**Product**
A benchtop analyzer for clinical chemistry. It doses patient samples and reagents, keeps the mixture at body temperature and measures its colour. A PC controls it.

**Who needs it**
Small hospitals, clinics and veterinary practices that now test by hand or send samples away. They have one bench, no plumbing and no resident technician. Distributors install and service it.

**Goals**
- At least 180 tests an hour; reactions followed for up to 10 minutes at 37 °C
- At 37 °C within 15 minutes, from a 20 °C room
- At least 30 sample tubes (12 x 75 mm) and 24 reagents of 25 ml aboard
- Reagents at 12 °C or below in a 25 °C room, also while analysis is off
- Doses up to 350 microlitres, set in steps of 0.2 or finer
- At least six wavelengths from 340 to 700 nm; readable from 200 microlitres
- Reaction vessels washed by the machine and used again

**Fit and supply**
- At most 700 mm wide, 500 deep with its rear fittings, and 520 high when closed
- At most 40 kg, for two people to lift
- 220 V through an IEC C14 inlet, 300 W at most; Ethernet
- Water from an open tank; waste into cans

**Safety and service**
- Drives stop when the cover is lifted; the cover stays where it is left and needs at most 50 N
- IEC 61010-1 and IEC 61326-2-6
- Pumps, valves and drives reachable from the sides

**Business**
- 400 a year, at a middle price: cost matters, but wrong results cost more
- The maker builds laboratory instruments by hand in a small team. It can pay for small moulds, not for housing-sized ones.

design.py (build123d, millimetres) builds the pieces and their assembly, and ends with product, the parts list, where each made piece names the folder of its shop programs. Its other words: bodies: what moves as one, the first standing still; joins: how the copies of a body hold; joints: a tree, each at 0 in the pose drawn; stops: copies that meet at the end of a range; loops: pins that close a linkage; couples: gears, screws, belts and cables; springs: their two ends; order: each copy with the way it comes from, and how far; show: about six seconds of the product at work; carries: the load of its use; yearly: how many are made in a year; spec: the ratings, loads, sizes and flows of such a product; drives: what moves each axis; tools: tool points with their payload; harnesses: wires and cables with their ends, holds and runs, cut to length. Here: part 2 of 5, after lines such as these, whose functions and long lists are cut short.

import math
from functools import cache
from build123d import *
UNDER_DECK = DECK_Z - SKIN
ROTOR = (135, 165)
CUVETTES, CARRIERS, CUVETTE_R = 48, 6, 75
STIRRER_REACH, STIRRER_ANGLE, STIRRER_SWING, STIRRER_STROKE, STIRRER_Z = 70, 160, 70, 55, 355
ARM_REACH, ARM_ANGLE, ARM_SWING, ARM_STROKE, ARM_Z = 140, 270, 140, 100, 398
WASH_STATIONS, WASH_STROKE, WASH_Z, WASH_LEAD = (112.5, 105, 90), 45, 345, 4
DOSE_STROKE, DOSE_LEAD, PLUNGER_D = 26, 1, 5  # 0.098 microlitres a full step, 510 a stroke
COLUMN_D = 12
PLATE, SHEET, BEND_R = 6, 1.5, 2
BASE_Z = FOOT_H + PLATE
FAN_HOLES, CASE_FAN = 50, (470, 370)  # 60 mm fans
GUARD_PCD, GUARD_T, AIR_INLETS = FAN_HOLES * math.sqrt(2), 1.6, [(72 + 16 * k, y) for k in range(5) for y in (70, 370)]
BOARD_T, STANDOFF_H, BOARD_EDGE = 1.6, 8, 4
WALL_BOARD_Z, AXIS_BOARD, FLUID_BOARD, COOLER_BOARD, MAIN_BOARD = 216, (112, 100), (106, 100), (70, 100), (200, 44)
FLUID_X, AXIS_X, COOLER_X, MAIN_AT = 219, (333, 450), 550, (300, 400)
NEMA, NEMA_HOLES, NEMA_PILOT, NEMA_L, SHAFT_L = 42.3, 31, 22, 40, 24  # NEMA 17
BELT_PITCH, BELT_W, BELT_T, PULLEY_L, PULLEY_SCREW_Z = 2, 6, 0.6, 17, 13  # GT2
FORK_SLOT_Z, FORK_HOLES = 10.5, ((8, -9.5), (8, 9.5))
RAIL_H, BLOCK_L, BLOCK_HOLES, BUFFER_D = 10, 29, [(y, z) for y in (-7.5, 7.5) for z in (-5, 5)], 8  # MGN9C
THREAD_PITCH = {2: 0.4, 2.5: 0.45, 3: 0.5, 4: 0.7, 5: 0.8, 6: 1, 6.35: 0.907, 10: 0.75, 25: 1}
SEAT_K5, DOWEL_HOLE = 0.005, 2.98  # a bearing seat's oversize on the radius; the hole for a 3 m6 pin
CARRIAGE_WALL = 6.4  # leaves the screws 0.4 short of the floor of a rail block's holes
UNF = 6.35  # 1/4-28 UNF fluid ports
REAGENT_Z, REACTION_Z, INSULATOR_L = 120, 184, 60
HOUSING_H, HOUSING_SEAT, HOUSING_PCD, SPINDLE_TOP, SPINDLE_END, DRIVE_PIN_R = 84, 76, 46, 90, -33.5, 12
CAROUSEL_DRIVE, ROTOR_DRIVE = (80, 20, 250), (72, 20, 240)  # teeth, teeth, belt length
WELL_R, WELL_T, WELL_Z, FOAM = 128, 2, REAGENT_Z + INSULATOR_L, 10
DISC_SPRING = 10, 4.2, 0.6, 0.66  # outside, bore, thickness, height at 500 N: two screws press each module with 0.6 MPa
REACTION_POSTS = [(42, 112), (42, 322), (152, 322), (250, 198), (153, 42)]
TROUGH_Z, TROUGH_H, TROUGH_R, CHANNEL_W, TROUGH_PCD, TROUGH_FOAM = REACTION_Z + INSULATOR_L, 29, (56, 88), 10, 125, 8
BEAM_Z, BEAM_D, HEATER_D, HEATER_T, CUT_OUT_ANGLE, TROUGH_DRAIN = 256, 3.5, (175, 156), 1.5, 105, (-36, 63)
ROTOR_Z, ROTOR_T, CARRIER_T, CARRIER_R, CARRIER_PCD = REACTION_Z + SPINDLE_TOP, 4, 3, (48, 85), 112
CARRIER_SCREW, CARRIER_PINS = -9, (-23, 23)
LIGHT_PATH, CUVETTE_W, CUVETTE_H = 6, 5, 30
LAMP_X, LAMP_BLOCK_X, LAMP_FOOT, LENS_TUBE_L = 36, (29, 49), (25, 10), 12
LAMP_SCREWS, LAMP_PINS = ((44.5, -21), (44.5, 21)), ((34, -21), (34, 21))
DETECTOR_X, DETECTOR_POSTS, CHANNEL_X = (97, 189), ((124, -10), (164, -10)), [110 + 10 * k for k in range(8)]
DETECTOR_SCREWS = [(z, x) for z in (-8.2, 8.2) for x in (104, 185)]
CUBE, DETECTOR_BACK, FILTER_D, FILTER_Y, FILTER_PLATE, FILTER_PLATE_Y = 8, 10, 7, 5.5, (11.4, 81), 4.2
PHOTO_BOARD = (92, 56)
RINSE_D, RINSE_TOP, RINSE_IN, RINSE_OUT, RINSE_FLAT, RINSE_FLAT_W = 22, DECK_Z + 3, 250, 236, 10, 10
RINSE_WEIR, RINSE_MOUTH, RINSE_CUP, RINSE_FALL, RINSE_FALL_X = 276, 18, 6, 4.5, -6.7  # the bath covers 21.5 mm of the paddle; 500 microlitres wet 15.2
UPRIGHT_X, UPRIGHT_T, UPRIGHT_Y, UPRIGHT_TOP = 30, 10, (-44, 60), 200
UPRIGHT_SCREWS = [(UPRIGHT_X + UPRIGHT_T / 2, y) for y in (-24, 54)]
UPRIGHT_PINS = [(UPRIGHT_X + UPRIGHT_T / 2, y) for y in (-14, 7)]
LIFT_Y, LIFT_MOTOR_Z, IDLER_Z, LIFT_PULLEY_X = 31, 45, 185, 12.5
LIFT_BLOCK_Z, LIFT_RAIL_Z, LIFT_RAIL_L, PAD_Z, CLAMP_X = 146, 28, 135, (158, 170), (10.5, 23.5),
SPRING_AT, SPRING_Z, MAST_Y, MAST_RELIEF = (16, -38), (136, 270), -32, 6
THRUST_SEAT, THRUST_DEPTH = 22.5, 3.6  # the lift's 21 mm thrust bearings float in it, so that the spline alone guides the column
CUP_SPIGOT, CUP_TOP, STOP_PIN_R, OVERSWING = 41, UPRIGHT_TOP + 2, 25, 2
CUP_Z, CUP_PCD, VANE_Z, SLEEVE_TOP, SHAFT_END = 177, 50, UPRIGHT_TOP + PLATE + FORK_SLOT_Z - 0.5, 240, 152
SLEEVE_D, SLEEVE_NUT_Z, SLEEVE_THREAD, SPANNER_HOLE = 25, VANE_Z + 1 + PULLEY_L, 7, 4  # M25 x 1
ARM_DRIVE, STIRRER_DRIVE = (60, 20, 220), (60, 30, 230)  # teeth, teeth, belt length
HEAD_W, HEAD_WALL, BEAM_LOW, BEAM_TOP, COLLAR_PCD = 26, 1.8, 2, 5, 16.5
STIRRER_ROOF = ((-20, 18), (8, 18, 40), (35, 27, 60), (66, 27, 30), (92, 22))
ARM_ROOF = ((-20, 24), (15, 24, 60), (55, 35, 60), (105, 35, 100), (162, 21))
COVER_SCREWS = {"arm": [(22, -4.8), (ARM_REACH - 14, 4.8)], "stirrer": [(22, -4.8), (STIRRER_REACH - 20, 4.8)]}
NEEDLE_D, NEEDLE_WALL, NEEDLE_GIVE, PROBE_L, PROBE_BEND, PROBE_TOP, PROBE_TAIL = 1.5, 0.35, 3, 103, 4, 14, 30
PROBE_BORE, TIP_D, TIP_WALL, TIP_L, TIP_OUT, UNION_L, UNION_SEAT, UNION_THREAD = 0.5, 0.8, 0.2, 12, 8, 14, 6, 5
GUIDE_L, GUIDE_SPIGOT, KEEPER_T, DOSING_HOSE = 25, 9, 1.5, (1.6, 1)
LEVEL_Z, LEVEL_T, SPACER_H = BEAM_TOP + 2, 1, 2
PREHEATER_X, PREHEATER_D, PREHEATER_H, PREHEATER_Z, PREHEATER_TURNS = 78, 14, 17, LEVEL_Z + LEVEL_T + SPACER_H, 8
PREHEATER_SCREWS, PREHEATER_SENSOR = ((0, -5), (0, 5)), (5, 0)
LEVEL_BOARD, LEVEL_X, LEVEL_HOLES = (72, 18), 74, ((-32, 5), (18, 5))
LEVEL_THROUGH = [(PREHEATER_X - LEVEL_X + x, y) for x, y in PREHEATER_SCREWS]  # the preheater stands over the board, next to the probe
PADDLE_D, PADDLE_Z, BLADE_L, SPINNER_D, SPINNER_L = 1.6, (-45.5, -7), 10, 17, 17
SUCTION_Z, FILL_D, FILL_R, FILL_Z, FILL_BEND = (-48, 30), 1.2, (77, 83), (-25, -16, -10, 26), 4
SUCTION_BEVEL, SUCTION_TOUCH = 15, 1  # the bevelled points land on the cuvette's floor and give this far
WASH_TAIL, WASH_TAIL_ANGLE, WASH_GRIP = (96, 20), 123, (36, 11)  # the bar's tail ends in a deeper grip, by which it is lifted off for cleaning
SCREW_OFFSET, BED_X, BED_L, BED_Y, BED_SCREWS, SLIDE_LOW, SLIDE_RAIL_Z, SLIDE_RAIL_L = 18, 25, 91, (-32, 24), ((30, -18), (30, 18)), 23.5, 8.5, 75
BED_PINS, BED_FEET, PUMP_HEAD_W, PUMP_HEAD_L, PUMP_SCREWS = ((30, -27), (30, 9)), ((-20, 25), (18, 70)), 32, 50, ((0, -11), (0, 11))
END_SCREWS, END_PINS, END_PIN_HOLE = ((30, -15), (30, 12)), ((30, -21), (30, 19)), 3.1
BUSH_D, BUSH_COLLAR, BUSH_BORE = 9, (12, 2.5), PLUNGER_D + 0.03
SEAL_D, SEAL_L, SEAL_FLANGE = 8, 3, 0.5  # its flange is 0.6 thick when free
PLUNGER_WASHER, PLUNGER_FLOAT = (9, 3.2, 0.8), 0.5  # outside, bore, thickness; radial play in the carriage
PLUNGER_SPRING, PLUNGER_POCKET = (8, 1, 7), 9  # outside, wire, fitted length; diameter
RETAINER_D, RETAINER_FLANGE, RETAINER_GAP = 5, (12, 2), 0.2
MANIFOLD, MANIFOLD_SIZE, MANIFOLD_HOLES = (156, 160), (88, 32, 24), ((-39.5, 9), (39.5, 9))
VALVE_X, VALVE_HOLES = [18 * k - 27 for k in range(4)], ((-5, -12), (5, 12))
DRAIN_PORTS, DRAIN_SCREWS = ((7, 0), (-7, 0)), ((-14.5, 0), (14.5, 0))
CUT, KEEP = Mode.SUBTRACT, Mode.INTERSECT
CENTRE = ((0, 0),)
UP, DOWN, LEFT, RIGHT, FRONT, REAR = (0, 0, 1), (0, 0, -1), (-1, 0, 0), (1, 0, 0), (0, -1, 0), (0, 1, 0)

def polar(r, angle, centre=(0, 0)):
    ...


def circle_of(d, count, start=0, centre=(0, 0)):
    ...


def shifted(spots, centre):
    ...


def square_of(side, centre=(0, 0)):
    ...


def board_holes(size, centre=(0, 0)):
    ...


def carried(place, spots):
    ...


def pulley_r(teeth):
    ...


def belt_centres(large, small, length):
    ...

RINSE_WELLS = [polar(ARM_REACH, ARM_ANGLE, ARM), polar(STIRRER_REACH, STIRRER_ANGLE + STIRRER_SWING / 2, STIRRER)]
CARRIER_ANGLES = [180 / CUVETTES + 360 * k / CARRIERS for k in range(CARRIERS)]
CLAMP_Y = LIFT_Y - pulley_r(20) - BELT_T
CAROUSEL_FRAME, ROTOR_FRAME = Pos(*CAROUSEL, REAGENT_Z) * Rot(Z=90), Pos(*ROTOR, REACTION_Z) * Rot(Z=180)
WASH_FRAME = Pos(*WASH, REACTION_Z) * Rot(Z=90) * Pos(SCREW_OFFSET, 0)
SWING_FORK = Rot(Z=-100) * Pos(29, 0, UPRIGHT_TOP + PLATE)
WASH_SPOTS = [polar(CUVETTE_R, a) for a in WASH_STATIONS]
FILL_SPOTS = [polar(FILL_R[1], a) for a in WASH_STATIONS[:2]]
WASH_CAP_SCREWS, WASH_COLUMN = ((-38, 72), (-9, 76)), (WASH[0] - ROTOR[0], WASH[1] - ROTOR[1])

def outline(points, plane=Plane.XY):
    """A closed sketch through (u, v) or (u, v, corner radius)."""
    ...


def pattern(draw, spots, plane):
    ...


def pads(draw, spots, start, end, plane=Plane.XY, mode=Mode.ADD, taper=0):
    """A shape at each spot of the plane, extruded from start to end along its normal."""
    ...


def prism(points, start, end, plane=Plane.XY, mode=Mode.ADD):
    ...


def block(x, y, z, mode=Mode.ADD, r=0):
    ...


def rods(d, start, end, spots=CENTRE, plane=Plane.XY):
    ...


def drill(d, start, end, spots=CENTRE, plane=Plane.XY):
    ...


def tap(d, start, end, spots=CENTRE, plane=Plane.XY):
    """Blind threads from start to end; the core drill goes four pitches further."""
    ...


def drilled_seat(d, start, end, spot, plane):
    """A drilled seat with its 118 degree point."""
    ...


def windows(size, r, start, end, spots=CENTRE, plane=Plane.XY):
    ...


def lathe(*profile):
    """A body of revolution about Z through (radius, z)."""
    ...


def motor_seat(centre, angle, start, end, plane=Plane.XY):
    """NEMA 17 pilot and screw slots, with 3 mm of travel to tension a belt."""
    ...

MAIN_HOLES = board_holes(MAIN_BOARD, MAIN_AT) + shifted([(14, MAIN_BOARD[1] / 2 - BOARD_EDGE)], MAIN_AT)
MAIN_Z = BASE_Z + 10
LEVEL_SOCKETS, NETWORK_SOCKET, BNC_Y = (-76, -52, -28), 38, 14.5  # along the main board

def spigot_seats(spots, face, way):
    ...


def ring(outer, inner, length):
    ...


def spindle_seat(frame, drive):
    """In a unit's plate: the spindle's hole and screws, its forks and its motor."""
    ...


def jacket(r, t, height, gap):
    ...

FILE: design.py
# ---------------------------------------------------------------- reaction unit

TROUGH_POSTS = circle_of(TROUGH_PCD, 4, 45)
OPTICS_POSTS = shifted([*TROUGH_POSTS, *DETECTOR_POSTS], ROTOR)


@cache
def make_reaction_plate():
    z, wash = (REACTION_Z - PLATE, REACTION_Z), Plane(WASH_FRAME)
    with BuildPart() as plate:
        prism([(*p, 5) for p in ((30, 100), (116, 100), (116, 30), (164, 30), (164, 100), (190, 100), (208, 130), (272, 130), (280, 122), (325, 122), (325, 210), (190, 210), (164, 236), (164, 335), (30, 335))], *z)
        spindle_seat(ROTOR_FRAME, ROTOR_DRIVE)
        drill(5.5, *z, REACTION_POSTS + RINSE_WELLS)
        drill(4.5, *z, OPTICS_POSTS)
        spigot_seats(OPTICS_POSTS, REACTION_Z, -1)
        drill(4, *z, shifted(LAMP_SCREWS, ROTOR))
        drill(DOWEL_HOLE, *z, shifted(LAMP_PINS, ROTOR))
        drill(12, *z, shifted([TROUGH_DRAIN], ROTOR))
        drill(22, *z, [polar(72, 90, ROTOR)])  # way for the heater's plug
        drill(NEMA_PILOT + 0.2, -PLATE, 0, plane=wash)
        drill(3.4, -PLATE, 0, square_of(NEMA_HOLES), wash)
        drill(4.5, -PLATE, 0, BED_SCREWS, wash)
        drill(3.1, -PLATE, 0, BED_PINS, wash)
    return plate.part


CHANNEL_FLOOR = 6


@cache
def make_trough():
    inner, outer = TROUGH_R
    a, b = CUVETTE_R - CHANNEL_W / 2, CUVETTE_R + CHANNEL_W / 2
    with BuildPart() as trough:
        lathe((inner, 0), (outer, 0), (outer, TROUGH_H), (b, TROUGH_H), (b, CHANNEL_FLOOR), (a, CHANNEL_FLOOR), (a, TROUGH_H), (inner, TROUGH_H))
        drill(4.5, 0, TROUGH_H, TROUGH_POSTS)
        drill(8, 20, TROUGH_H, TROUGH_POSTS)
        spigot_seats(TROUGH_POSTS, 0, 1)
        drill(3.5, 0, CHANNEL_FLOOR, [TROUGH_DRAIN])  # an overflow leaves here, below the windows
        drilled_seat(7, 0, WELL_T + 0.2, TROUGH_DRAIN, Plane.XY)
        drill(BEAM_D, inner - 1, outer + 1, [(0, BEAM_Z - TROUGH_Z)], Plane.YZ)  # the beam's windows
        tap(4, 0, 8, [polar(TROUGH_PCD / 2, CUT_OUT_ANGLE)])
    return trough.part


@cache
def make_trough_jacket():  # open at the lens tube
    return jacket(TROUGH_R[1], TROUGH_FOAM, UNDER_DECK - TROUGH_Z + HEATER_T, 8.4)


@cache
def make_trough_mat():
    return ring(2 * (TROUGH_R[1] + TROUGH_FOAM), HEATER_D[1], TROUGH_FOAM)


CARRIER_SCREW_SPOTS = [polar(CARRIER_PCD / 2, a + CARRIER_SCREW) for a in CARRIER_ANGLES]
CARRIER_PIN_SPOTS = [polar(CARRIER_PCD / 2, a + pin) for a in CARRIER_ANGLES for pin in CARRIER_PINS]


@cache
def make_rotor_disc():
    with BuildPart() as disc:
        rods(132, 0, ROTOR_T)
        drill(12, 0, ROTOR_T)
        drill(3.1, 0, ROTOR_T, [(-DRIVE_PIN_R, 0)])
        drill(4, 0, ROTOR_T, CARRIER_SCREW_SPOTS)
        drill(DOWEL_HOLE, 0, ROTOR_T, CARRIER_PIN_SPOTS)
    return disc.part


COLLAR = LIGHT_PATH + 2.6, CUVETTE_W + 2.6  # where a cuvette is solvent-bonded into its carrier


@cache
def make_carrier():
    span, count = 360 / CARRIERS - 0.1, CUVETTES // CARRIERS
    inner, outer = CARRIER_R
    with BuildPart() as carrier:
        revolve(outline([(inner, 0), (outer, 0), (outer - 0.1, CARRIER_T), (inner + 0.1, CARRIER_T)], Plane.XZ.rotated((0, 0, -span / 2))), Axis.Z, span)
        with PolarLocations(CUVETTE_R, count, -(count - 1) * 180 / CUVETTES, 360 / CARRIERS):
            Box(COLLAR[0] + 0.2, COLLAR[1] + 0.1, 4 * CARRIER_T, mode=CUT)
        drill(4.5, 0, CARRIER_T, [polar(CARRIER_PCD / 2, CARRIER_SCREW)])
        drill(3.2, 0, CARRIER_T, [polar(CARRIER_PCD / 2, a) for a in CARRIER_PINS])
        pads(lambda: RectangleRounded(2.2, 12, 0.6), [Rot(Z=9) * Pos(CARRIER_PCD / 2, 0)], CARRIER_T, CARRIER_T + 6, taper=1.5)  # finger tab
    return carrier.part


@cache
def make_cuvette():
    section = lambda more, z: pattern(lambda: Rectangle(LIGHT_PATH + more, CUVETTE_W + more), CENTRE, Plane.XY.offset(z))
    with BuildPart() as cuvette:
        loft([section(2.1, 0), section(2.6, CUVETTE_H - 1 - CARRIER_T)], ruled=True)
        pads(lambda: Rectangle(*COLLAR), CENTRE, CUVETTE_H - 1 - CARRIER_T, CUVETTE_H - 1)
        pads(lambda: Rectangle(COLLAR[0] + 2, COLLAR[1]), CENTRE, CUVETTE_H - 1, CUVETTE_H)
        loft([section(0, 1), section(0.55, CUVETTE_H)], ruled=True, mode=CUT)
    return cuvette.part


@cache
def lamp_blank():
    top, (wide, foot) = BEAM_Z - REACTION_Z + 14, LAMP_FOOT
    with BuildPart() as part:
        prism([(-wide, 0), (wide, 0), (wide, foot), (12.5, foot, 4.5), (12.5, top), (-12.5, top), (-12.5, foot, 4.5), (-wide, foot)], *LAMP_BLOCK_X, Plane.YZ)
    return part.part


@cache
def make_lamp_block():  # with the rotor off, it lifts out through the trough for a new lamp and goes back on its dowels
    beam = BEAM_Z - REACTION_Z
    with BuildPart() as part:
        add(lamp_blank())
        drill(9, -9, 12.5, [(beam, LAMP_X)], Plane.ZX)
        drilled_seat(12, LAMP_BLOCK_X[1], LAMP_BLOCK_X[1] - 6, (0, beam), Plane.YZ)
        drill(5.5, LAMP_X, LAMP_BLOCK_X[1], [(0, beam)], Plane.YZ)
        tap(3, 12.5, 4.5, [(beam + z, LAMP_X) for z in (-9, 9)], Plane.ZX)
        drill(4.5, 0, LAMP_FOOT[1], LAMP_SCREWS)
        drill(3.1, 0, LAMP_FOOT[1], LAMP_PINS)
    return part.part


@cache
def make_lens_tube():
    end = LENS_TUBE_L
    with BuildPart() as tube:
        lathe((4.05, 0), (5.67, 0), (5.97, 0.3), (5.97, end - 0.3), (5.67, end), (4.05, end), (4.05, end - 2.5), (3, end - 2.5), (3, 2.5), (4.05, 2.5))
    return tube.part


CHANNELS, CHANNEL_MIDDLE = [(0, x) for x in CHANNEL_X], [(0, sum(CHANNEL_X) / len(CHANNEL_X))]


@cache
def make_detector_block():  # about the beam; each cube has its own seat
    with BuildPart() as part:
        block(DETECTOR_X, (-16, DETECTOR_BACK), (TROUGH_Z - BEAM_Z, BEAM_Z - TROUGH_Z))
        windows([size + 0.2 for size in FILTER_PLATE], 2.6, FILTER_PLATE_Y, DETECTOR_BACK, CHANNEL_MIDDLE, Plane.ZX)
        windows((FILTER_PLATE[0] + 0.2, CUBE + 0.1), 2.2, -CUBE / 2, FILTER_PLATE_Y, CHANNELS, Plane.ZX)
        block((CHANNEL_X[0], CHANNEL_X[-1]), (-CUBE / 2, FILTER_PLATE_Y), (-2.5, 2.5), CUT)
        drilled_seat(12, DETECTOR_X[0], DETECTOR_X[0] + 4, (0, 0), Plane.YZ)
        drill(5.5, DETECTOR_X[0], CHANNEL_X[0], plane=Plane.YZ)
        drill(4.5, -12, 12, DETECTOR_POSTS)
        spigot_seats(DETECTOR_POSTS, TROUGH_Z - BEAM_Z, 1)
        tap(3, DETECTOR_BACK, 3, DETECTOR_SCREWS, Plane.ZX)
    return part.part


@cache
def make_filter_plate():
    with BuildPart() as plate:
        pads(lambda: RectangleRounded(*FILTER_PLATE, 2.6), CHANNEL_MIDDLE, FILTER_PLATE_Y, DETECTOR_BACK, Plane.ZX)
        drill(5, FILTER_PLATE_Y, FILTER_Y, CHANNELS, Plane.ZX)
        drill(FILTER_D + 0.1, FILTER_Y, DETECTOR_BACK, CHANNELS, Plane.ZX)
    return plate.part


@cache
def rinse_blank():
    top, weir, r, mouth = RINSE_TOP - REACTION_Z, RINSE_WEIR - REACTION_Z, RINSE_D / 2, RINSE_MOUTH / 2
    with BuildPart() as well:
        lathe((0, 0), (r, 0), (r, top - 1), (r - 1, top), (mouth, top), (mouth, weir), (0, weir))
        tap(5, 0, 13)
    return well.part


RINSE_BORES = ((RINSE_CUP, 0, RINSE_IN - REACTION_Z), (RINSE_FALL, RINSE_FALL_X, RINSE_OUT - REACTION_Z))  # diameter, place, height of its port
RINSE_SUMP, RINSE_THREAD = 3, 6.5


@cache
def make_rinse_well():  # water rises through the cup on the axis, runs over its rim and falls down the bore beside it
    with BuildPart() as well:
        add(rinse_blank())
        for d, x, port in RINSE_BORES:
            drilled_seat(d, RINSE_WEIR - REACTION_Z, port - RINSE_SUMP, (x, 0), Plane.XY)
            drilled_seat(5.4, RINSE_FLAT, x + 1, (0, port), Plane.YZ)
            drill(UNF, RINSE_FLAT - RINSE_THREAD, RINSE_FLAT, [(0, port)], Plane.YZ)
            pads(lambda: Rectangle(20, RINSE_FLAT_W), [(0, port)], RINSE_FLAT, 12, Plane.YZ, CUT)  # the fittings seal on these flats
    return well.part


# ---------------------------------------------------------------- arm unit, shared by probe and stirrer

def rail_holes(length):
    return [(0, 7.5 + 20 * k) for k in range(int(length // 20) + 1)]


def buffer_spots(centre, stroke):
    reach = (BLOCK_L + BUFFER_D) / 2
    return [(-9, centre + reach), (-9, centre - stroke - reach)]


def slide_fork(centre):
    """A slide's home fork, on the face that carries the rail."""
    return Pos(-18, centre + 7) * Rot(Z=180)


@cache
def make_upright():
    x = UPRIGHT_X, UPRIGHT_X + UPRIGHT_T
    with BuildPart() as upright:
        block(x, UPRIGHT_Y, (BASE_Z, UPRIGHT_TOP))
        block(x, (UPRIGHT_Y[0], MAST_Y), (UPRIGHT_TOP, SPRING_Z[1] + 5))  # mast for the balance spring
        drill(MAST_RELIEF, *x, [(MAST_Y, UPRIGHT_TOP + MAST_RELIEF / 2)], Plane.YZ)
        motor_seat((LIFT_Y, LIFT_MOTOR_Z), 90, *x, Plane.YZ)
        drill(3, *x, shifted(rail_holes(LIFT_RAIL_L), (0, LIFT_RAIL_Z)) + carried(slide_fork(LIFT_BLOCK_Z), FORK_HOLES) + [(SPRING_AT[1], SPRING_Z[1])], Plane.YZ)
        drill(3, *x, buffer_spots(LIFT_BLOCK_Z, ARM_STROKE) + buffer_spots(LIFT_BLOCK_Z, STIRRER_STROKE)[1:], Plane.YZ)
        drill(5, *x, [(LIFT_Y, IDLER_Z)], Plane.YZ)
        for end, way in ((BASE_Z, 1), (UPRIGHT_TOP, -1)):
            tap(5, end, end + 12 * way, UPRIGHT_SCREWS)
            drill(DOWEL_HOLE, end, end + 6 * way, UPRIGHT_PINS)
    return upright.part


CUP_SCREWS = circle_of(CUP_PCD, 3, 90)


def stop_pins(swing):
    """Where the vane's edges arrive at the two ends of a swing."""
    angle = 90 + swing / 2 + OVERSWING + math.degrees(math.asin(1.5 / STOP_PIN_R))
    return [polar(STOP_PIN_R, side * angle) for side in (-1, 1)]


@cache
def make_top_plate():
    z = UPRIGHT_TOP, UPRIGHT_TOP + PLATE
    low, high = UPRIGHT_Y
    with BuildPart() as plate:
        prism([(-30, low, 8), (8, low, 3), (8, MAST_Y + 1.5, 3), (44, MAST_Y + 1.5, 4), (54, -25, 4), (96, -25, 5), (96, 25, 5), (54, 25, 4), (44, high, 4), (24, high, 4), (10, 32, 4), (-30, 32, 20)], *z)
        drill(33, *z)
        drill(CUP_SPIGOT, UPRIGHT_TOP, CUP_TOP)
        drill(DOWEL_HOLE, *z, stop_pins(ARM_SWING) + stop_pins(STIRRER_SWING))
        motor_seat((belt_centres(*ARM_DRIVE), 0), 0, *z)
        drill(5.5, *z, UPRIGHT_SCREWS)
        drill(3.1, *z, UPRIGHT_PINS)
        drill(3.4, *z, CUP_SCREWS)
        drill(3, *z, carried(SWING_FORK, FORK_HOLES))
    return plate.part


@cache
def make_bearing_cup():  # 37 H7 for two 6805 bearings
    top, spigot, r = UPRIGHT_TOP - CUP_Z, CUP_TOP - CUP_Z - 0.2, CUP_SPIGOT / 2 - 0.02
    with BuildPart() as cup:
        lathe((16.5, 0), (21, 0), (21.5, 0.5), (21.5, top - 5), (28.5, top - 5), (28.5, top), (r, top), (r, spigot - 0.3), (r - 0.3, spigot), (19, spigot), (18.5, spigot - 0.5), (18.5, 3), (16.5, 3))
        drill(3, top - 5, top, CUP_SCREWS)
    return cup.part


@cache
def make_cup_spacer():
    return ring(36.8, 33, CUP_TOP - CUP_Z - 17)


SPLINE_NUT, SLEEVE_FLAT = (21, 35), 11.8


@cache
def make_spline_sleeve():
    top, journal = SLEEVE_TOP - CUP_Z, CUP_TOP - CUP_Z
    r, seat = SPLINE_NUT[0] / 2, top - SPLINE_NUT[1]
    with BuildPart() as sleeve:
        lathe((7.5, 0), (14, 0), (14, 3), (12.5 + SEAT_K5, 3), (12.5 + SEAT_K5, journal), (12.49, journal + 1), (12.49, top - 0.5), (12, top), (r + 0.3, top), (r, top - 0.3), (r, seat), (7.5, seat))
        block((SLEEVE_FLAT, 14), (-8, 8), (VANE_Z - 2 - CUP_Z, top), CUT)
        drill(4.8, 0, 14, [(0, VANE_Z + 1 + PULLEY_SCREW_Z - CUP_Z)], Plane.YZ)  # the pulley's screw passes here into the nut's keyway
    return sleeve.part


@cache
def make_sleeve_spacer():
    return ring(28, 25.2, VANE_Z - CUP_TOP)


@cache
def make_sleeve_tube():  # takes the nut's force from inner ring to inner ring, past the balls
    return ring(28, 25.2, CUP_TOP - CUP_Z - 17)


@cache
def sleeve_nut_blank():
    core = (SLEEVE_D - THREAD_PITCH[SLEEVE_D]) / 2
    with BuildPart() as nut:
        lathe((core + 0.7, 0), (21.2, 0), (21.5, 0.3), (21.5, 9), (7.5, 13.5), (COLUMN_D / 2 + 0.5, 13.5), (COLUMN_D / 2 + 0.5, 9.5), (core, 9.5), (core, 0.7))
    return nut.part


@cache
def make_sleeve_nut():  # at 5 N m it clamps pulley and vane with 1 kN, which holds 4 N m against the drive's 1.2; its roof sheds drips past the spline nut
    with BuildPart() as nut:
        add(sleeve_nut_blank())
        drill(SLEEVE_D, 0, SLEEVE_THREAD)
        for side in (-1, 1):
            drilled_seat(SPANNER_HOLE, side * 21.5, side * 17.5, (0, 4.5), Plane.YZ)  # for a pin spanner
    return nut.part


@cache
def make_swing_vane():  # its edge is home, the half that it shades tells the side, and its edges meet the stop pins
    with BuildPart() as vane:
        rods(66, 0, 1)
        block((0, 40), (-40, 40), (0, 1), CUT)
        rods(40, 0, 1)
        drill(25.1, 0, 1)
        block((SLEEVE_FLAT + 0.05, 14), (-6, 6), (0, 1))
    return vane.part

@cache
def make_lift_carriage():
    back = UPRIGHT_X - RAIL_H - 1
    with BuildPart() as carriage:
        prism([(-14, -14, 13), (back, -14), (back, 11, 4.5), (26.5, 16), (26.5, CLAMP_Y), (6, CLAMP_Y), (6, 14, 5.5), (-14, 14, 13)], *PAD_Z)
        block((back - CARRIAGE_WALL, back), (-14, 11), (SPRING_Z[0] - 4, PAD_Z[0]))
        drill(COLUMN_D + 1, *PAD_Z)
        for face, way in zip(PAD_Z, (1, -1)):
            drill(THRUST_SEAT, face, face + way * THRUST_DEPTH)
        drill(3.4, back - CARRIAGE_WALL, back, shifted(BLOCK_HOLES, (0, LIFT_BLOCK_Z)), Plane.YZ)
        tap(3, CLAMP_Y, CLAMP_Y - 5, [(sum(PAD_Z) / 2, x) for x in CLAMP_X], Plane.ZX)
        tap(3, -14, -8, [(SPRING_Z[0], SPRING_AT[0])], Plane.ZX)
    return carriage.part


@cache
def make_belt_clamp():
    with BuildPart() as clamp:
        block((-6, 6), (CLAMP_X[0] - 4, CLAMP_X[1] + 4), (0, 2), r=1.5)
        drill(3.4, 0, 2, [(0, x) for x in CLAMP_X])
    return clamp.part


@cache
def make_home_flag():  # lies between rail block and carriage
    with BuildPart() as flag:
        prism([(10.5, -9, 1), (10.5, 9, 1), (-22, 9, 1), (-22, 0, 1), (-10.5, 0, 1), (-10.5, -9, 1)], 0, 1)
        drill(3.4, 0, 1, BLOCK_HOLES)
    return flag.part


# ---------------------------------------------------------------- heads

COLLAR_SCREWS, COLLAR_SET = circle_of(COLLAR_PCD, 3, 60), Pos(Z=-3.5)
GROOVE_ANGLE = 270  # on the deck: the groove of each column that takes its collar's cone point


@cache
def make_head_collar():
    r = COLUMN_D / 2
    with BuildPart() as collar:
        lathe((r + 0.5, -9), (10, -9), (10.5, -8.5), (10.5, BEAM_LOW), (r, BEAM_LOW), (r, -8.5))
        tap(2.5, BEAM_LOW, BEAM_LOW - 6.5, COLLAR_SCREWS)
        drill(4, 0, 11, plane=Plane(COLLAR_SET * Plane.YZ.location))
    return collar.part


def beam_blank(name, reach, angle):
    pads(lambda: SlotCenterToCenter(reach, 21.6), [(reach / 2, 0)], BEAM_LOW, BEAM_TOP)
    drill(7, BEAM_LOW, BEAM_TOP)
    drill(2.7, BEAM_LOW, BEAM_TOP, carried(Rot(Z=GROOVE_ANGLE - angle), COLLAR_SCREWS))
    drill(3.2, BEAM_LOW, BEAM_TOP, COVER_SCREWS[name])


GUIDE_SCREWS, KEEPER_SCREWS, SPINNER_SCREWS = ((-7.5, 0), (7.5, 0)), ((0, -7.5), (0, 7.5)), ((-5.5, 0), (5.5, 0))
STEM_D, STEM_FLAT = 3.7, 1.3  # of a needle holder


def stem_holes(spots, start, end):
    """D-holes: a needle holder slides in them, and turns 5 degrees at most."""
    drill(STEM_D + 0.2, start, end, spots)
    for x, y in spots:
        block((x + STEM_FLAT + 0.1, x + 2.5), (y - 2, y + 2), (start, end))


@cache
def make_arm_beam():
    with BuildPart() as beam:
        beam_blank("arm", ARM_REACH, ARM_ANGLE)
        drill(GUIDE_SPIGOT, BEAM_LOW, BEAM_TOP, [(ARM_REACH, 0)])
        drill(2, BEAM_LOW, BEAM_TOP, shifted(GUIDE_SCREWS + KEEPER_SCREWS, (ARM_REACH, 0)) + shifted(LEVEL_HOLES, (LEVEL_X, 0)))
        drill(2.2, BEAM_LOW, BEAM_TOP, shifted(PREHEATER_SCREWS, (PREHEATER_X, 0)))
    return beam.part


@cache
def make_stirrer_beam():
    with BuildPart() as beam:
        beam_blank("stirrer", STIRRER_REACH, STIRRER_ANGLE)
        drill(5.1, BEAM_LOW, BEAM_TOP, [(STIRRER_REACH, 0)])
        drill(2.2, BEAM_LOW, BEAM_TOP, shifted(SPINNER_SCREWS, (STIRRER_REACH, 0)))
    return beam.part


def head_body(reach, roof, inset):
    with BuildPart() as body:
        pads(lambda: SlotCenterToCenter(reach, HEAD_W - 2 * inset), [(reach / 2, 0)], 0, 40, taper=1)
        prism([(roof[0][0], -1), *[(x, z - inset, *r) for x, z, *r in roof], (roof[-1][0], -1)], -HEAD_W, HEAD_W, Plane.XZ, KEEP)
        fillet([e for e in body.edges() if e.bounding_box().min.Z > 5 and not (e.geom_type == GeomType.LINE and abs(e.tangent_at(0.5).Y) > 0.99)], 5 - inset)
    return body.part


def head_cover(name, reach, roof):
    with BuildPart() as cover:
        pads(lambda: Circle(2.6), COVER_SCREWS[name], BEAM_TOP, 40, taper=-0.6)
        add(head_body(reach, roof, HEAD_WALL / 2), mode=KEEP)
        add(head_body(reach, roof, 0) - head_body(reach, roof, HEAD_WALL))
        pads(lambda: Circle(1.15), COVER_SCREWS[name], BEAM_TOP, BEAM_TOP + 12, mode=CUT, taper=0.5)
    return cover.part


@cache
def make_arm_cover():
    return head_cover("arm", ARM_REACH, ARM_ROOF)


@cache
def make_stirrer_cover():
    return head_cover("stirrer", STIRRER_REACH, STIRRER_ROOF)


POCKET_DEPTH, POCKET_FLOOR = 9, 2  # of a sprung needle


@cache
def make_probe_guide():  # open at the top for the probe; its pocket's floor sets the tip's height, and its nose the tip's place
    top, r = BEAM_TOP - BEAM_LOW - 0.2, GUIDE_SPIGOT / 2 - 0.025
    seat = BEAM_TOP - BEAM_LOW - POCKET_DEPTH
    floor = seat - POCKET_FLOOR
    with BuildPart() as guide:
        lathe((0.8, -GUIDE_L), (2, -GUIDE_L), (2.5, 0.5 - GUIDE_L), (2.5, floor), (4.5, floor), (5, floor + 0.5), (5, -2), (10, -2), (10, 0), (r, 0), (r, top - 0.3), (r - 0.3, top),
              (3.5, top), (3.5, seat), (1.25, seat), (1.25, 7 - GUIDE_L), (0.8, 7 - GUIDE_L))
        drill(2.2, -2, 0, GUIDE_SCREWS + KEEPER_SCREWS)
    return guide.part


@cache
def make_probe_keeper():  # a fork over the spring; with it off, the union unscrewed and the lead unplugged, the probe lifts out
    r = STEM_D / 2 + 0.1
    with BuildPart() as keeper:
        pads(lambda: SlotOverall(21, 10, 90), CENTRE, 0, KEEPER_T)
        prism([(-6, -r), (r, -r, 1.5), (r, STEM_FLAT + 0.1, 0.5), (-6, STEM_FLAT + 0.1)], 0, KEEPER_T, mode=CUT)
        drill(2.2, 0, KEEPER_T, KEEPER_SCREWS)
    return keeper.part


@cache
def make_preheater():  # the dosing hose is wound on it in heat-conducting silicone: all but the last 49 microlitres of a dose wait there at 42 C
    r, top = PREHEATER_D / 2, PREHEATER_H
    with BuildPart() as core:
        lathe((3.05, 0), (r + 1.7, 0), (r + 2, 0.3), (r + 2, 1), (r, 1), (r, top - 0.3), (r - 0.3, top), (3.05, top))
        tap(2, 0, 6, PREHEATER_SCREWS)
        drill(2.1, top - 6, top, [PREHEATER_SENSOR])
    return core.part


@cache
def make_needle_holder():
    shoulder = POCKET_DEPTH - NEEDLE_GIVE
    with BuildPart() as holder:
        lathe((0.8, 0), (3.1, 0), (3.45, 0.35), (3.45, 3), (2.4, 3), (2.4, shoulder), (STEM_D / 2, shoulder), (STEM_D / 2, 13.7), (1.55, 14), (0.8, 14))
        block((STEM_FLAT, 3), (-3, 3), (shoulder, 14), CUT)
    return holder.part


def bent_tube(d, wall, points, radius):
    with BuildPart() as tube:
        with BuildLine(Plane.XZ):
            FilletPolyline(*points, radius=radius)
        with BuildSketch(Plane.XY.offset(points[0][1])):
            with Locations((points[0][0], 0)):
                Circle(d / 2)
                Circle(d / 2 - wall, mode=CUT)
        sweep()
    return tube.part


@cache
def make_probe():
    tube = bent_tube(NEEDLE_D, (NEEDLE_D - PROBE_BORE) / 2, [(0, TIP_OUT - PROBE_L), (0, PROBE_TOP), (-PROBE_TAIL, PROBE_TOP)], PROBE_BEND)
    with BuildPart() as probe:
        add(tube)
        drill(TIP_D, TIP_OUT - PROBE_L, TIP_L - PROBE_L)
    return probe.part


@cache
def make_probe_tip():  # a dose leaves its 0.4 bore as a jet
    return ring(TIP_D, TIP_D - 2 * TIP_WALL, TIP_L)


@cache
def make_paddle_sleeve():
    with BuildPart() as sleeve:
        lathe((1.025, -0.5), (3, -0.5), (3, -6.5), (2.5, -7), (1.6, -7), (1.6, -14.5), (1.2, -15), (0.825, -15), (0.825, -6), (1.025, -6))
        drill(2, -3, 3, [(-3, 0)], Plane.ZX)
    return sleeve.part


@cache
def make_paddle():
    d, (tip, top) = PADDLE_D, PADDLE_Z
    blade = lambda: RectangleRounded(0.4 * d, 1.96 * d, 0.1)
    with BuildPart() as paddle:
        pads(blade, CENTRE, tip, tip + BLADE_L)
        loft([pattern(blade, CENTRE, Plane.XY.offset(tip + BLADE_L)), pattern(lambda: RectangleRounded(0.95 * d, 0.95 * d, 0.45 * d), CENTRE, Plane.XY.offset(tip + BLADE_L + 1.2 * d))])
        rods(d, tip + BLADE_L + 1.2 * d, top)
    return paddle.part


# ---------------------------------------------------------------- screw slide, shared by washer and dosing pump

@cache
def make_slide_bed():
    x = BED_X, BED_X + UPRIGHT_T
    wash, dose = SLIDE_LOW + WASH_STROKE, SLIDE_LOW + DOSE_STROKE
    with BuildPart() as bed:
        block(x, BED_Y, (0, BED_L))
        drill(3, *x, shifted(rail_holes(SLIDE_RAIL_L), (0, SLIDE_RAIL_Z)) + buffer_spots(wash, WASH_STROKE) + buffer_spots(dose, DOSE_STROKE)[:1], Plane.YZ)
        drill(3, *x, carried(slide_fork(wash), FORK_HOLES) + carried(slide_fork(dose), FORK_HOLES)[1:], Plane.YZ)
        drill(4.5, *x, BED_FEET, Plane.YZ)
        tap(4, 0, 12, BED_SCREWS)
        drill(DOWEL_HOLE, 0, 6, BED_PINS)
        tap(4, BED_L, BED_L - 12, END_SCREWS)
        drill(DOWEL_HOLE, BED_L - 6, BED_L, END_PINS)
    return bed.part


NUT_SCREWS, SLIDE_PAD, COLUMN_SPIGOT = ((0, -8.5), (0, 8.5)), (11, 21), 10


def carriage_blank():
    """A slide's carriage, about the middle of its rail block."""
    back = BED_X - RAIL_H - 1
    prism([(-26, -12.5, 5), (back, -12.5), (back, 12.5), (-26, 12.5, 5)], *SLIDE_PAD)
    block((back - CARRIAGE_WALL, back), (-12.5, 12.5), (-10, SLIDE_PAD[0]))
    drill(10.2, *SLIDE_PAD)
    drill(3, *SLIDE_PAD, NUT_SCREWS)
    drill(3.4, back - CARRIAGE_WALL, back, BLOCK_HOLES, Plane.YZ)


@cache
def make_slide_carriage():  # the wash column is pinned in it
    with BuildPart() as carriage:
        carriage_blank()
        drill(COLUMN_SPIGOT, *SLIDE_PAD, [(-SCREW_OFFSET, 0)])
        drill(DOWEL_HOLE, -12.5, 12.5, [(sum(SLIDE_PAD) / 2, -SCREW_OFFSET)], Plane.ZX)
    return carriage.part


@cache
def make_plunger_carriage():  # the plunger's foot is sprung against it: no play along the stroke, and free to follow its bush
    with BuildPart() as carriage:
        carriage_blank()
        drill(RETAINER_D + 2 * PLUNGER_FLOAT, *SLIDE_PAD, [(-SCREW_OFFSET, 0)])
        drill(PLUNGER_POCKET, SLIDE_PAD[0], SLIDE_PAD[0] + PLUNGER_SPRING[2] - RETAINER_GAP, [(-SCREW_OFFSET, 0)])
    return carriage.part


RETAINER_L = SLIDE_PAD[1] - SLIDE_PAD[0] + RETAINER_GAP


@cache
def make_plunger_retainer():  # its flange seats the spring, and meets the carriage if the plunger sticks
    r, flange, t, bore = RETAINER_D / 2, RETAINER_FLANGE[0] / 2, RETAINER_FLANGE[1], PLUNGER_WASHER[1] / 2
    with BuildPart() as retainer:
        lathe((bore, -t), (flange, -t), (flange, 0), (r, 0), (r, RETAINER_L - 0.3), (r - 0.3, RETAINER_L), (bore, RETAINER_L))
    return retainer.part


@cache
def make_plunger_spring():
    outer, wire, length = PLUNGER_SPRING
    return ring(outer, outer - 2 * wire, length)


WASH_COLUMN_L = WASH_Z - REACTION_Z - SLIDE_LOW - WASH_STROKE - SLIDE_PAD[1]
BAR_T = POCKET_DEPTH + POCKET_FLOOR
BAR_VEE = 1.6  # the bar's groove is drawn onto the column's cross pin, and clocks it without play
COLUMN_PINS_Z = (SLIDE_PAD[0] - SLIDE_PAD[1]) / 2, WASH_COLUMN_L + BAR_VEE - 1.5 * math.sqrt(2)


@cache
def wash_column_blank():
    foot, top, r, spigot = SLIDE_PAD[0] - SLIDE_PAD[1], WASH_COLUMN_L + BAR_T - 0.5, COLUMN_D / 2, COLUMN_SPIGOT / 2 - 0.01
    with BuildPart() as column:
        lathe((0, foot), (spigot - 0.5, foot), (spigot, foot + 0.5), (spigot, 0), (r, 0), (r, WASH_COLUMN_L - 4), (spigot, WASH_COLUMN_L - 3), (spigot, top - 0.5), (spigot - 0.5, top), (0, top))
        tap(4, top, top - 6.6)
    return column.part


@cache
def make_wash_column():
    with BuildPart() as column:
        add(wash_column_blank())
        drill(DOWEL_HOLE, -COLUMN_D, COLUMN_D, [(z, 0) for z in COLUMN_PINS_Z], Plane.ZX)
    return column.part


@cache
def make_wash_bar():  # about the rotor's axis
    x, neck, half = WASH_COLUMN[0], WASH_COLUMN[1] + 10, WASH_TAIL[1] / 2
    mitre, tip = half * math.tan(math.radians(WASH_TAIL_ANGLE - 90) / 2), polar(WASH_TAIL[0], WASH_TAIL_ANGLE, (x, neck))
    tail = [(x + half, neck + mitre, 40), *[(*polar(half, WASH_TAIL_ANGLE + turn, tip), 8) for turn in (-90, 90)], (x - half, neck - mitre, 20)]
    plan = [(-43, 60, 4), (8, 68, 4), (8, 84, 4), (x + half, 86, 6), *tail, (x - half, 98, 20), (-43, 84, 20)]
    with BuildPart() as bar:
        prism(plan, -WASH_GRIP[1], 0)
        pads(lambda: Rectangle(2 * WASH_GRIP[0], 4 * half, WASH_TAIL_ANGLE), [tip], -WASH_GRIP[1], 0, mode=KEEP)
        prism(plan, 0, BAR_T)
        drill(7, POCKET_FLOOR, BAR_T, WASH_SPOTS)
        drill(1.8, 0, BAR_T, WASH_SPOTS)
        drill(1.3, 0, 4, FILL_SPOTS)
        drill(2.5, 4, BAR_T, FILL_SPOTS)
        drill(3, 0, BAR_T, WASH_CAP_SCREWS)
        drill(COLUMN_SPIGOT, 0, BAR_T, [WASH_COLUMN])
        prism(shifted([(-BAR_VEE, 0), (BAR_VEE, 0), (0, BAR_VEE)], (WASH_COLUMN[1], 0)), WASH_COLUMN[0] - 12, WASH_COLUMN[0] + 12, Plane.YZ, CUT)
    return bar.part


@cache
def make_wash_cap():
    with BuildPart() as cap:
        prism([(-43, 60, 4), (8, 68, 4), (8, 84, 4), (-43, 86, 4)], 0, 3)
        stem_holes(WASH_SPOTS, 0, 3)
        drill(3.4, 0, 3, [*WASH_CAP_SCREWS, *FILL_SPOTS])
    return cap.part


@cache
def make_suction_needle():
    with BuildPart() as needle:
        add(ring(NEEDLE_D, NEEDLE_D - 2 * NEEDLE_WALL, SUCTION_Z[1] - SUCTION_Z[0]))
        prism([(-NEEDLE_D / 2, 0), (NEEDLE_D, 0), polar(1.5 * NEEDLE_D, SUCTION_BEVEL, (-NEEDLE_D / 2, 0))], -1, 1, Plane.XZ, CUT)
    return needle.part


FILL_WALL = 0.25
FILL_PATH = [(FILL_R[k // 2], z) for k, z in enumerate(FILL_Z)]


@cache
def make_fill_needle():
    return bent_tube(FILL_D, FILL_WALL, FILL_PATH, FILL_BEND)


DRYING_TIP, TIP_LEAD_IN = (LIGHT_PATH - 0.3, CUVETTE_W - 0.3, 10), 0.7


@cache
def make_drying_tip():
    with BuildPart() as tip:
        pads(lambda: Rectangle(*DRYING_TIP[:2]), CENTRE, 0, DRYING_TIP[2])
        chamfer(tip.edges().group_by(Axis.Z)[0], TIP_LEAD_IN)
        drill(1.6, 0, DRYING_TIP[2])
    return tip.part


@cache
def make_pump_motor_plate():
    with BuildPart() as plate:
        block((-24, BED_X + UPRIGHT_T - 0.5), BED_Y, (0, PLATE), r=2)
        drill(NEMA_PILOT + 0.2, 0, PLATE)
        drill(3.4, 0, PLATE, square_of(NEMA_HOLES))
        drill(4.5, 0, PLATE, BED_SCREWS)
        drill(3.1, 0, PLATE, BED_PINS)
    return plate.part


@cache
def make_pump_end_plate():  # dowelled to the bed; it presses the guide bush onto the seal's flange
    with BuildPart() as plate:
        block((-37, BED_X + UPRIGHT_T - 0.5), BED_Y, (0, PLATE), r=2)
        drill(BUSH_D, 0, PLATE, [(-SCREW_OFFSET, 0)])
        drill(4.5, 0, PLATE, [*END_SCREWS, *shifted(PUMP_SCREWS, (-SCREW_OFFSET, 0))])
        drill(END_PIN_HOLE, 0, PLATE, END_PINS)
    return plate.part


@cache
def make_plunger_bush():  # centres the head on the end plate, and the plunger in seal and bore
    r, collar, top, bore = BUSH_D / 2 - 0.01, BUSH_COLLAR[0] / 2 - 0.01, BUSH_COLLAR[1], BUSH_BORE / 2
    with BuildPart() as bush:
        lathe((bore + 0.4, -PLATE), (r - 0.3, -PLATE), (r, 0.3 - PLATE), (r, 0), (collar, 0), (collar, top - 0.3), (collar - 0.3, top), (bore, top), (bore, 0.4 - PLATE))
    return bush.part


PLUNGER_L, GALLERY_Y, OUTLET_Y, GALLERY_Z = 61, -5, 7, 10
FLUSH_VALVE = Plane((-PUMP_HEAD_W / 2, 0, 17), FRONT, LEFT)  # on top of the pump's head, so that no hose is part of the metered room
PUMP_INLET, PUMP_OUTLET, PORT_DEPTH, PUMP_BORE_L = (-9.5, PUMP_HEAD_W / 2, FLUSH_VALVE.origin.Z + OUTLET_Y), (-1.9, 0), 9, 37


@cache
def make_plunger():
    r = PLUNGER_D / 2
    with BuildPart() as plunger:
        lathe((0, 0), (r, 0), (r, PLUNGER_L - 2), (r - 1, PLUNGER_L), (0, PLUNGER_L))
        tap(3, 0, 8)
    return plunger.part


@cache
def make_pump_head():  # water enters by the seal and leaves at the bore's crown, which sweeps the air out
    half, end, (x, _, z) = PUMP_HEAD_W / 2, PUMP_HEAD_L, PUMP_INLET
    with BuildPart() as head:
        block((-half, half), (-half, half), (0, end))
        drill(BUSH_COLLAR[0], 0, BUSH_COLLAR[1] + SEAL_FLANGE)
        drill(SEAL_D, 0, BUSH_COLLAR[1] + SEAL_L)
        drill(PLUNGER_D + 0.5, 0, PUMP_BORE_L)
        drill(1.6, PUMP_BORE_L, end, [PUMP_OUTLET])
        drill(5.4, end - PORT_DEPTH, end, [PUMP_OUTLET])  # flat-bottomed 1/4-28 port
        drill(UNF, end - 7, end, [PUMP_OUTLET])
        tap(UNF, half, half - 7, [(z, x)], Plane.ZX)
        drill(2.4, -1.5, half, [(z, x)], Plane.ZX)
        drill(2.2, -half - x, 0, [(0, OUTLET_Y)], FLUSH_VALVE)
        drill(2.2, -half, 0, [(0, GALLERY_Y)], FLUSH_VALVE)
        tap(3, 0, -7, VALVE_HOLES, FLUSH_VALVE)
        tap(4, 0, 12, PUMP_SCREWS)
    return head.part


@cache
def make_manifold():
    x, y, top = MANIFOLD_SIZE[0] / 2, MANIFOLD_SIZE[1] / 2, MANIFOLD_SIZE[2]
    with BuildPart() as manifold:
        block((-x, x), (-y, y), (0, top))
        drill(5.4, -x, x, [(GALLERY_Y, GALLERY_Z)], Plane.YZ)
        for side in (-1, 1):
            drill(UNF, side * x, side * (x - 7), [(GALLERY_Y, GALLERY_Z)], Plane.YZ)
        tap(UNF, y, y - 7, [(GALLERY_Z, u) for u in VALVE_X], Plane.ZX)
        drill(2.2, GALLERY_Z, top, [(u, v) for u in VALVE_X for v in (GALLERY_Y, OUTLET_Y)])
        tap(3, top, top - 7, [s for u in VALVE_X for s in shifted(VALVE_HOLES, (u, 0))])
        drill(4.5, 0, top, MANIFOLD_HOLES)
    return manifold.part


COLLECTOR_L, COLLECTOR_FLAT, COLLECTOR_PORT_Z = 20, 19, 7


@cache
def make_drain_collector():  # rinse wells and trough drain by gravity into one 10 mm outlet
    with BuildPart() as collector:
        lathe((5, -22), (6.3, -22), (7, -19), (7, 0), (20, 0), (20, COLLECTOR_L - 1), (19, COLLECTOR_L), (0, COLLECTOR_L), (0, 11), (5, 11))
        drill(UNF, COLLECTOR_L - 7, COLLECTOR_L, DRAIN_PORTS)
        for spot in DRAIN_PORTS:
            drilled_seat(5.4, COLLECTOR_L, 4, spot, Plane.XY)
        tap(4, 0, 10, DRAIN_SCREWS)
        block((-10, 10), (COLLECTOR_FLAT, 21), (0, COLLECTOR_L), CUT)
        tap(UNF, COLLECTOR_FLAT, COLLECTOR_FLAT - 7, [(COLLECTOR_PORT_Z, 0)], Plane.ZX)
        drill(3.5, 0, COLLECTOR_FLAT, [(COLLECTOR_PORT_Z, 0)], Plane.ZX)
    return collector.part


# ---------------------------------------------------------------- boards

def board(size, holes, d=3.2, thickness=BOARD_T):
    with BuildPart() as part:
        pads(lambda: Rectangle(*size), CENTRE, 0, thickness)
        drill(d, 0, thickness, holes)
    return part.part


PHOTO_AT = sum(DETECTOR_X) / 2 + 1, -12
PHOTO_HOLES = [(PHOTO_AT[0] - x, z - PHOTO_AT[1]) for z, x in DETECTOR_SCREWS]


@cache
def make_main_board():
    with BuildPart() as main:
        add(board(MAIN_BOARD, shifted(MAIN_HOLES, (-MAIN_AT[0], -MAIN_AT[1]))))
        drill(3.25, 0, BOARD_T, [(NETWORK_SOCKET + side * 5.7, 13.35) for side in (-1, 1)])  # the RJ45's pegs
        drill(1.5, 0, BOARD_T, [s for x in LEVEL_SOCKETS for s in square_of(10, (x, BNC_Y))])  # the BNC sockets' lugs
        drill(1.1, 0, BOARD_T, [(x, BNC_Y) for x in LEVEL_SOCKETS])
    return main.part


@cache
def make_axis_board():
    return board(AXIS_BOARD, board_holes(AXIS_BOARD))


@cache
def make_fluid_board():
    return board(FLUID_BOARD, board_holes(FLUID_BOARD))


@cache
def make_cooler_board():
    return board(COOLER_BOARD, board_holes(COOLER_BOARD))


@cache
def make_photometer_board():
    return board(PHOTO_BOARD, PHOTO_HOLES)


@cache
def make_level_board():
    return board(LEVEL_BOARD, [*LEVEL_HOLES, *LEVEL_THROUGH], 2.2, LEVEL_T)


# ---------------------------------------------------------------- bought parts

def hexagon(across, start, end, mode=Mode.ADD):
    pads(lambda: RegularPolygon(across / 2, 6, major_radius=False), CENTRE, start, end, mode=mode)


def shank(d, length):
    return (0, -length), (0.38 * d, -length), (d / 2, 0.12 * d - length), (d / 2, 0)


@cache
def cap_screw(d, length):
    head, key = {2: (3.8, 1.5), 2.5: (4.5, 2), 3: (5.5, 2.5), 4: (7, 3), 5: (8.5, 4)}[d]
    with BuildPart() as screw:
        lathe(*shank(d, length), (head / 2, 0), (head / 2, 0.9 * d), (head / 2 - 0.1 * d, d), (0, d))
        hexagon(key, 0.45 * d, d, CUT)
    return screw.part


@cache
def button_screw(d, length):
    with BuildPart() as screw:
        lathe(*shank(d, length), (0.95 * d, 0), (0.95 * d, 0.08 * d), (0.62 * d, 0.55 * d, 0.55 * d), (0, 0.55 * d))
        hexagon({3: 2, 4: 2.5, 6: 4}[d], 0.22 * d, d, CUT)
    return screw.part


TOOTHED_T, SEALING_T = 0.5, 1  # captive washers


@cache
def washer_screw(d, length, t):
    """A button screw with its captive washer, about the washer's underside."""
    with BuildPart() as screw:
        with Locations((0, 0, t)):
            add(button_screw(d, length))
        rods(2 * d, 0, t)
    return screw.part


@cache
def countersunk_screw(d, length):
    with BuildPart() as screw:
        lathe(*shank(d, length)[:-1], (d / 2, -0.62 * d), (1.12 * d, 0), (0, 0))
        hexagon(2.5, -0.45 * d, 0, CUT)
    return screw.part


@cache
def pan_screw(d, length):
    with BuildPart() as screw:
        lathe(*shank(d, length), (0.95 * d, 0), (0.95 * d, 0.8 * d, 0.4 * d), (0, 0.8 * d))
        for turn in (0, 90):
            pads(lambda: Rectangle(d, 0.22 * d, turn), CENTRE, 0.35 * d, d, mode=CUT)
    return screw.part


@cache
def set_screw(d, length):
    with BuildPart() as screw:
        lathe(*shank(d, length), (0, 0))
        hexagon(d / 2, -d / 2, 0, CUT)
    return screw.part


@cache
def cone_set_screw():
    with BuildPart() as screw:
        lathe((0, -5), (0.2, -5), (2, -3.2), (2, 0), (0, 0))
        hexagon(2, -2, 0, CUT)
    return screw.part


@cache
def thumb_screw(d, length, head, height):  # without its knurl
    with BuildPart() as screw:
        lathe(*shank(d, length), (head / 2, 0), (head / 2, height - 0.6), (head / 2 - 0.6, height), (0, height))
    return screw.part


@cache
def hex_nut(d, across, height):
    with BuildPart() as nut:
        hexagon(across, 0, height)
        drill(d, 0, height)
    return nut.part


@cache
def turned(*profile):
    with BuildPart() as part:
        lathe(*profile)
    return part.part


def dowel(length):
    return turned((0, 0), (1.2, 0), (1.5, 0.3), (1.5, length - 0.3), (1.2, length), (0, length))


def disc_spring():  # drawn as pressed
    outer, bore, t, height = DISC_SPRING
    return turned((outer / 2, 0), (outer / 2, t), (bore / 2, height), (bore / 2, height - t))


@cache
def slab(x, y, z):
    with BuildPart() as part:
        pads(lambda: Rectangle(x, y), CENTRE, 0, z)
    return part.part


@cache
def hex_standoff():
    with BuildPart() as standoff:
        hexagon(5.5, 0, MAIN_Z - BASE_Z)
        rods(3, -5, 0)
        drill(3, 3, MAIN_Z - BASE_Z)
    return standoff.part


@cache
def stepper_case():
    h = NEMA / 2
    with BuildPart() as case:
        for corner, z in ((4, (-NEMA_L, 10 - NEMA_L)), (6, (10 - NEMA_L, -8)), (4, (-8, 0))):
            prism([(h, corner - h), (h, h - corner), (h - corner, h), (corner - h, h), (-h, h - corner), (-h, corner - h), (corner - h, -h), (h - corner, -h)], *z)
        rods(NEMA_PILOT, 0, 2)
        block((h, h + 6), (-8, 8), (1 - NEMA_L, 8 - NEMA_L))  # JST PH socket
        drill(26, 9 - NEMA_L, -9)
        drill(8.06, 3 - NEMA_L, 2)
        drill(3, -5.5, 0, square_of(NEMA_HOLES))
    return case.part


STEPPER_SOCKET = NEMA / 2 + 6, 0, 4.5 - NEMA_L
LEAD_SCREW_L = 94


@cache
def stepper_rotor(lead_screw=False):
    with BuildPart() as rotor:
        rods(25.6, 9.05 - NEMA_L, -9.05)
        rods(8, 3.5 - NEMA_L, 1.5)
        if lead_screw:
            rods(6, 0, LEAD_SCREW_L)
        else:
            rods(5, 0, SHAFT_L)
            block((2, 3), (-3, 3), (6, SHAFT_L), CUT)
    return rotor.part


@cache
def paddle_motor():
    with BuildPart() as case:
        lathe((1.03, -1), (2.5, -1), (2.5, 0), (SPINNER_D / 2, 0), (SPINNER_D / 2, SPINNER_L), (0, SPINNER_L), (0, 13.2), (1.03, 13.2), (1.03, 12), (5.2, 12), (5.2, 4), (1.03, 4))
        drill(2, 0, 3, SPINNER_SCREWS)
    return case.part


def hub_r(bore):
    return {5: 8, 12: 12, 25: 18}[bore]


def toothed_rim(teeth):
    r = pulley_r(teeth)
    rods(2 * r, 1, 8)
    drill(1.1, 1, 8, circle_of(2 * r - 0.4, teeth, 180 / teeth))
    for z in (0, 8):
        rods(round(2 * r + 4), z, z + 1)


@cache
def pulley(teeth, bore):
    with BuildPart() as wheel:
        toothed_rim(teeth)
        rods(2 * hub_r(bore), 9, PULLEY_L)
        drill(bore, 0, PULLEY_L)
        drill(3 if bore == 5 else 4, 0, hub_r(bore), [(0, PULLEY_SCREW_Z)], Plane.YZ)
    return wheel.part


@cache
def idler_wheel():
    with BuildPart() as wheel:
        toothed_rim(20)
        drill(5.06, 0, 9)
    return wheel.part


IDLER_REACH = UPRIGHT_X - LIFT_PULLEY_X


@cache
def idler_stud():
    with BuildPart() as stud:
        lathe((0, -4), (4, -4), (4, -0.1), (2.5, -0.1), (2.5, 9.1), (4, 9.1), (4, IDLER_REACH), (2.5, IDLER_REACH), (2.5, IDLER_REACH + 8), (0, IDLER_REACH + 8))
        hexagon(3, -4, -1, CUT)
    return stud.part


@cache
def belt(large, small, length):  # without its teeth
    far = belt_centres(large, small, length)
    lean = math.degrees(math.acos((pulley_r(large) - pulley_r(small)) / far))
    with BuildPart() as loop:
        for back, mode in ((BELT_T, Mode.ADD), (0, CUT)):
            a, b = pulley_r(large) + back, pulley_r(small) + back
            with BuildSketch():
                with BuildLine():
                    ThreePointArc(polar(a, lean), (-a, 0), polar(a, -lean))
                    ThreePointArc(polar(b, lean, (far, 0)), (far + b, 0), polar(b, -lean, (far, 0)))
                    for side in (-1, 1):
                        Line(polar(a, side * lean), polar(b, side * lean, (far, 0)))
                make_face()
            extrude(amount=BELT_W, dir=UP, mode=mode)
    return loop.part


FORK_SOCKET, HOOD_SENSOR = (10, 0, 17), (28, 8, 6)


@cache
def optical_fork():
    with BuildPart() as fork:
        block((-2, 13), (-3.5, 3.5), (0, 17))
        block((-2, 7), (-4, 4), (FORK_SLOT_Z - 2.5, FORK_SLOT_Z + 2.5), CUT)
        block((3, 13), (-13, 13), (0, 3), r=2)
        drill(3.2, 0, 3, FORK_HOLES)
    return fork.part


@cache
def guide_rail(length):
    with BuildPart() as rail:
        block((-4.5, 4.5), (0, length), (0, 6.5))
        drill(1.6, 0, length, [(4.5, -4.5), (4.5, 4.5)], Plane.ZX)
        drill(3.5, 0, 6.5, rail_holes(length))
        drill(6, 3, 6.5, rail_holes(length))
    return rail.part


@cache
def guide_block():
    with BuildPart() as runner:
        block((-10, 10), (-BLOCK_L / 2, BLOCK_L / 2), (2, RAIL_H))
        block((-4.55, 4.55), (-BLOCK_L, BLOCK_L), (0, 6.55), CUT)
        rods(1.54, -BLOCK_L / 2, BLOCK_L / 2, [(4.5, -4.5), (4.5, 4.5)], Plane.ZX)
        drill(3, RAIL_H - 3, RAIL_H, BLOCK_HOLES)
    return runner.part


CLIP_Z = PAD_Z[0] - 2.5, PAD_Z[1] + 1.4
SPLINE_GROOVES = circle_of(COLUMN_D, 2, 90)


@cache
def spline_shaft(head_z):
    top = head_z + BEAM_LOW
    with BuildPart() as shaft:
        lathe((3.5, SHAFT_END), (5.5, SHAFT_END), (6, SHAFT_END + 0.5), (6, top - 0.5), (5.5, top), (3.5, top), (3, top - 0.5), (3, SHAFT_END + 0.5))
        drill(2, CUP_Z, top, SPLINE_GROOVES)
        for z in CLIP_Z:
            with Locations((0, 0, z - 0.02)):
                add(CLIP_GROOVE, mode=CUT)
    return shaft.part


CLIP_GROOVE = ring(14, 9, 1.14)


@cache
def spline_nut():
    d, length = SPLINE_NUT
    with BuildPart() as nut:
        rods(d, -length, 0)
        drill(COLUMN_D + 0.06, -length, 0)
        rods(1.96, -length, 0, SPLINE_GROOVES)
        block((d / 2 - 1.5, d), (-2.02, 2.02), (-18, -7.9), CUT)
    return nut.part


@cache
def e_clip():
    with BuildPart() as clip:
        rods(18.5, 0, 1.1)
        drill(9, 0, 1.1)
        prism([(0, -3.7), (10, -4.2), (10, 4.2), (0, 3.7)], 0, 1.1, mode=CUT)
    return clip.part

@cache
def lead_nut():
    with BuildPart() as nut:
        pads(lambda: SlotOverall(24, 10.5, 90), CENTRE, -3, 0)
        rods(10, 0, 9)
        drill(6, -3, 9)
        drill(3.4, -3, 0, NUT_SCREWS)
    return nut.part


@cache
def fan():
    with BuildPart() as unit:
        pads(lambda: RectangleRounded(60, 60, 4), CENTRE, 0, 25)
        drill(57, 0, 25)
        drill(4.4, 0, 25, square_of(FAN_HOLES))
        rods(26, 0, 23)
        with PolarLocations(20.5, 4, 45):
            Box(18, 3, 2.5, align=(Align.CENTER, Align.CENTER, Align.MIN))
        with Locations((0, 0, 13)):
            with PolarLocations(19, 7):
                Box(16, 1, 18, rotation=(35, 0, 0))
    return unit.part


@cache
def fan_guard():  # its wires are drawn square
    eyes = circle_of(GUARD_PCD, 4)
    with BuildPart() as guard:
        for d in (60, 46, 32, 18):
            add(ring(d, d - 2 * GUARD_T, GUARD_T))
        for turn in (0, 90):
            pads(lambda: Rectangle(GUARD_PCD, GUARD_T, turn), CENTRE, 0, GUARD_T)
        rods(7.6, 0, GUARD_T, eyes)
        drill(4.4, 0, GUARD_T, eyes)
    return guard.part


PUMP_IN, PUMP_OUT, PUMP_SOCKET = (-8, 0, 52), (8, 0, 52), (0, -56, 38)
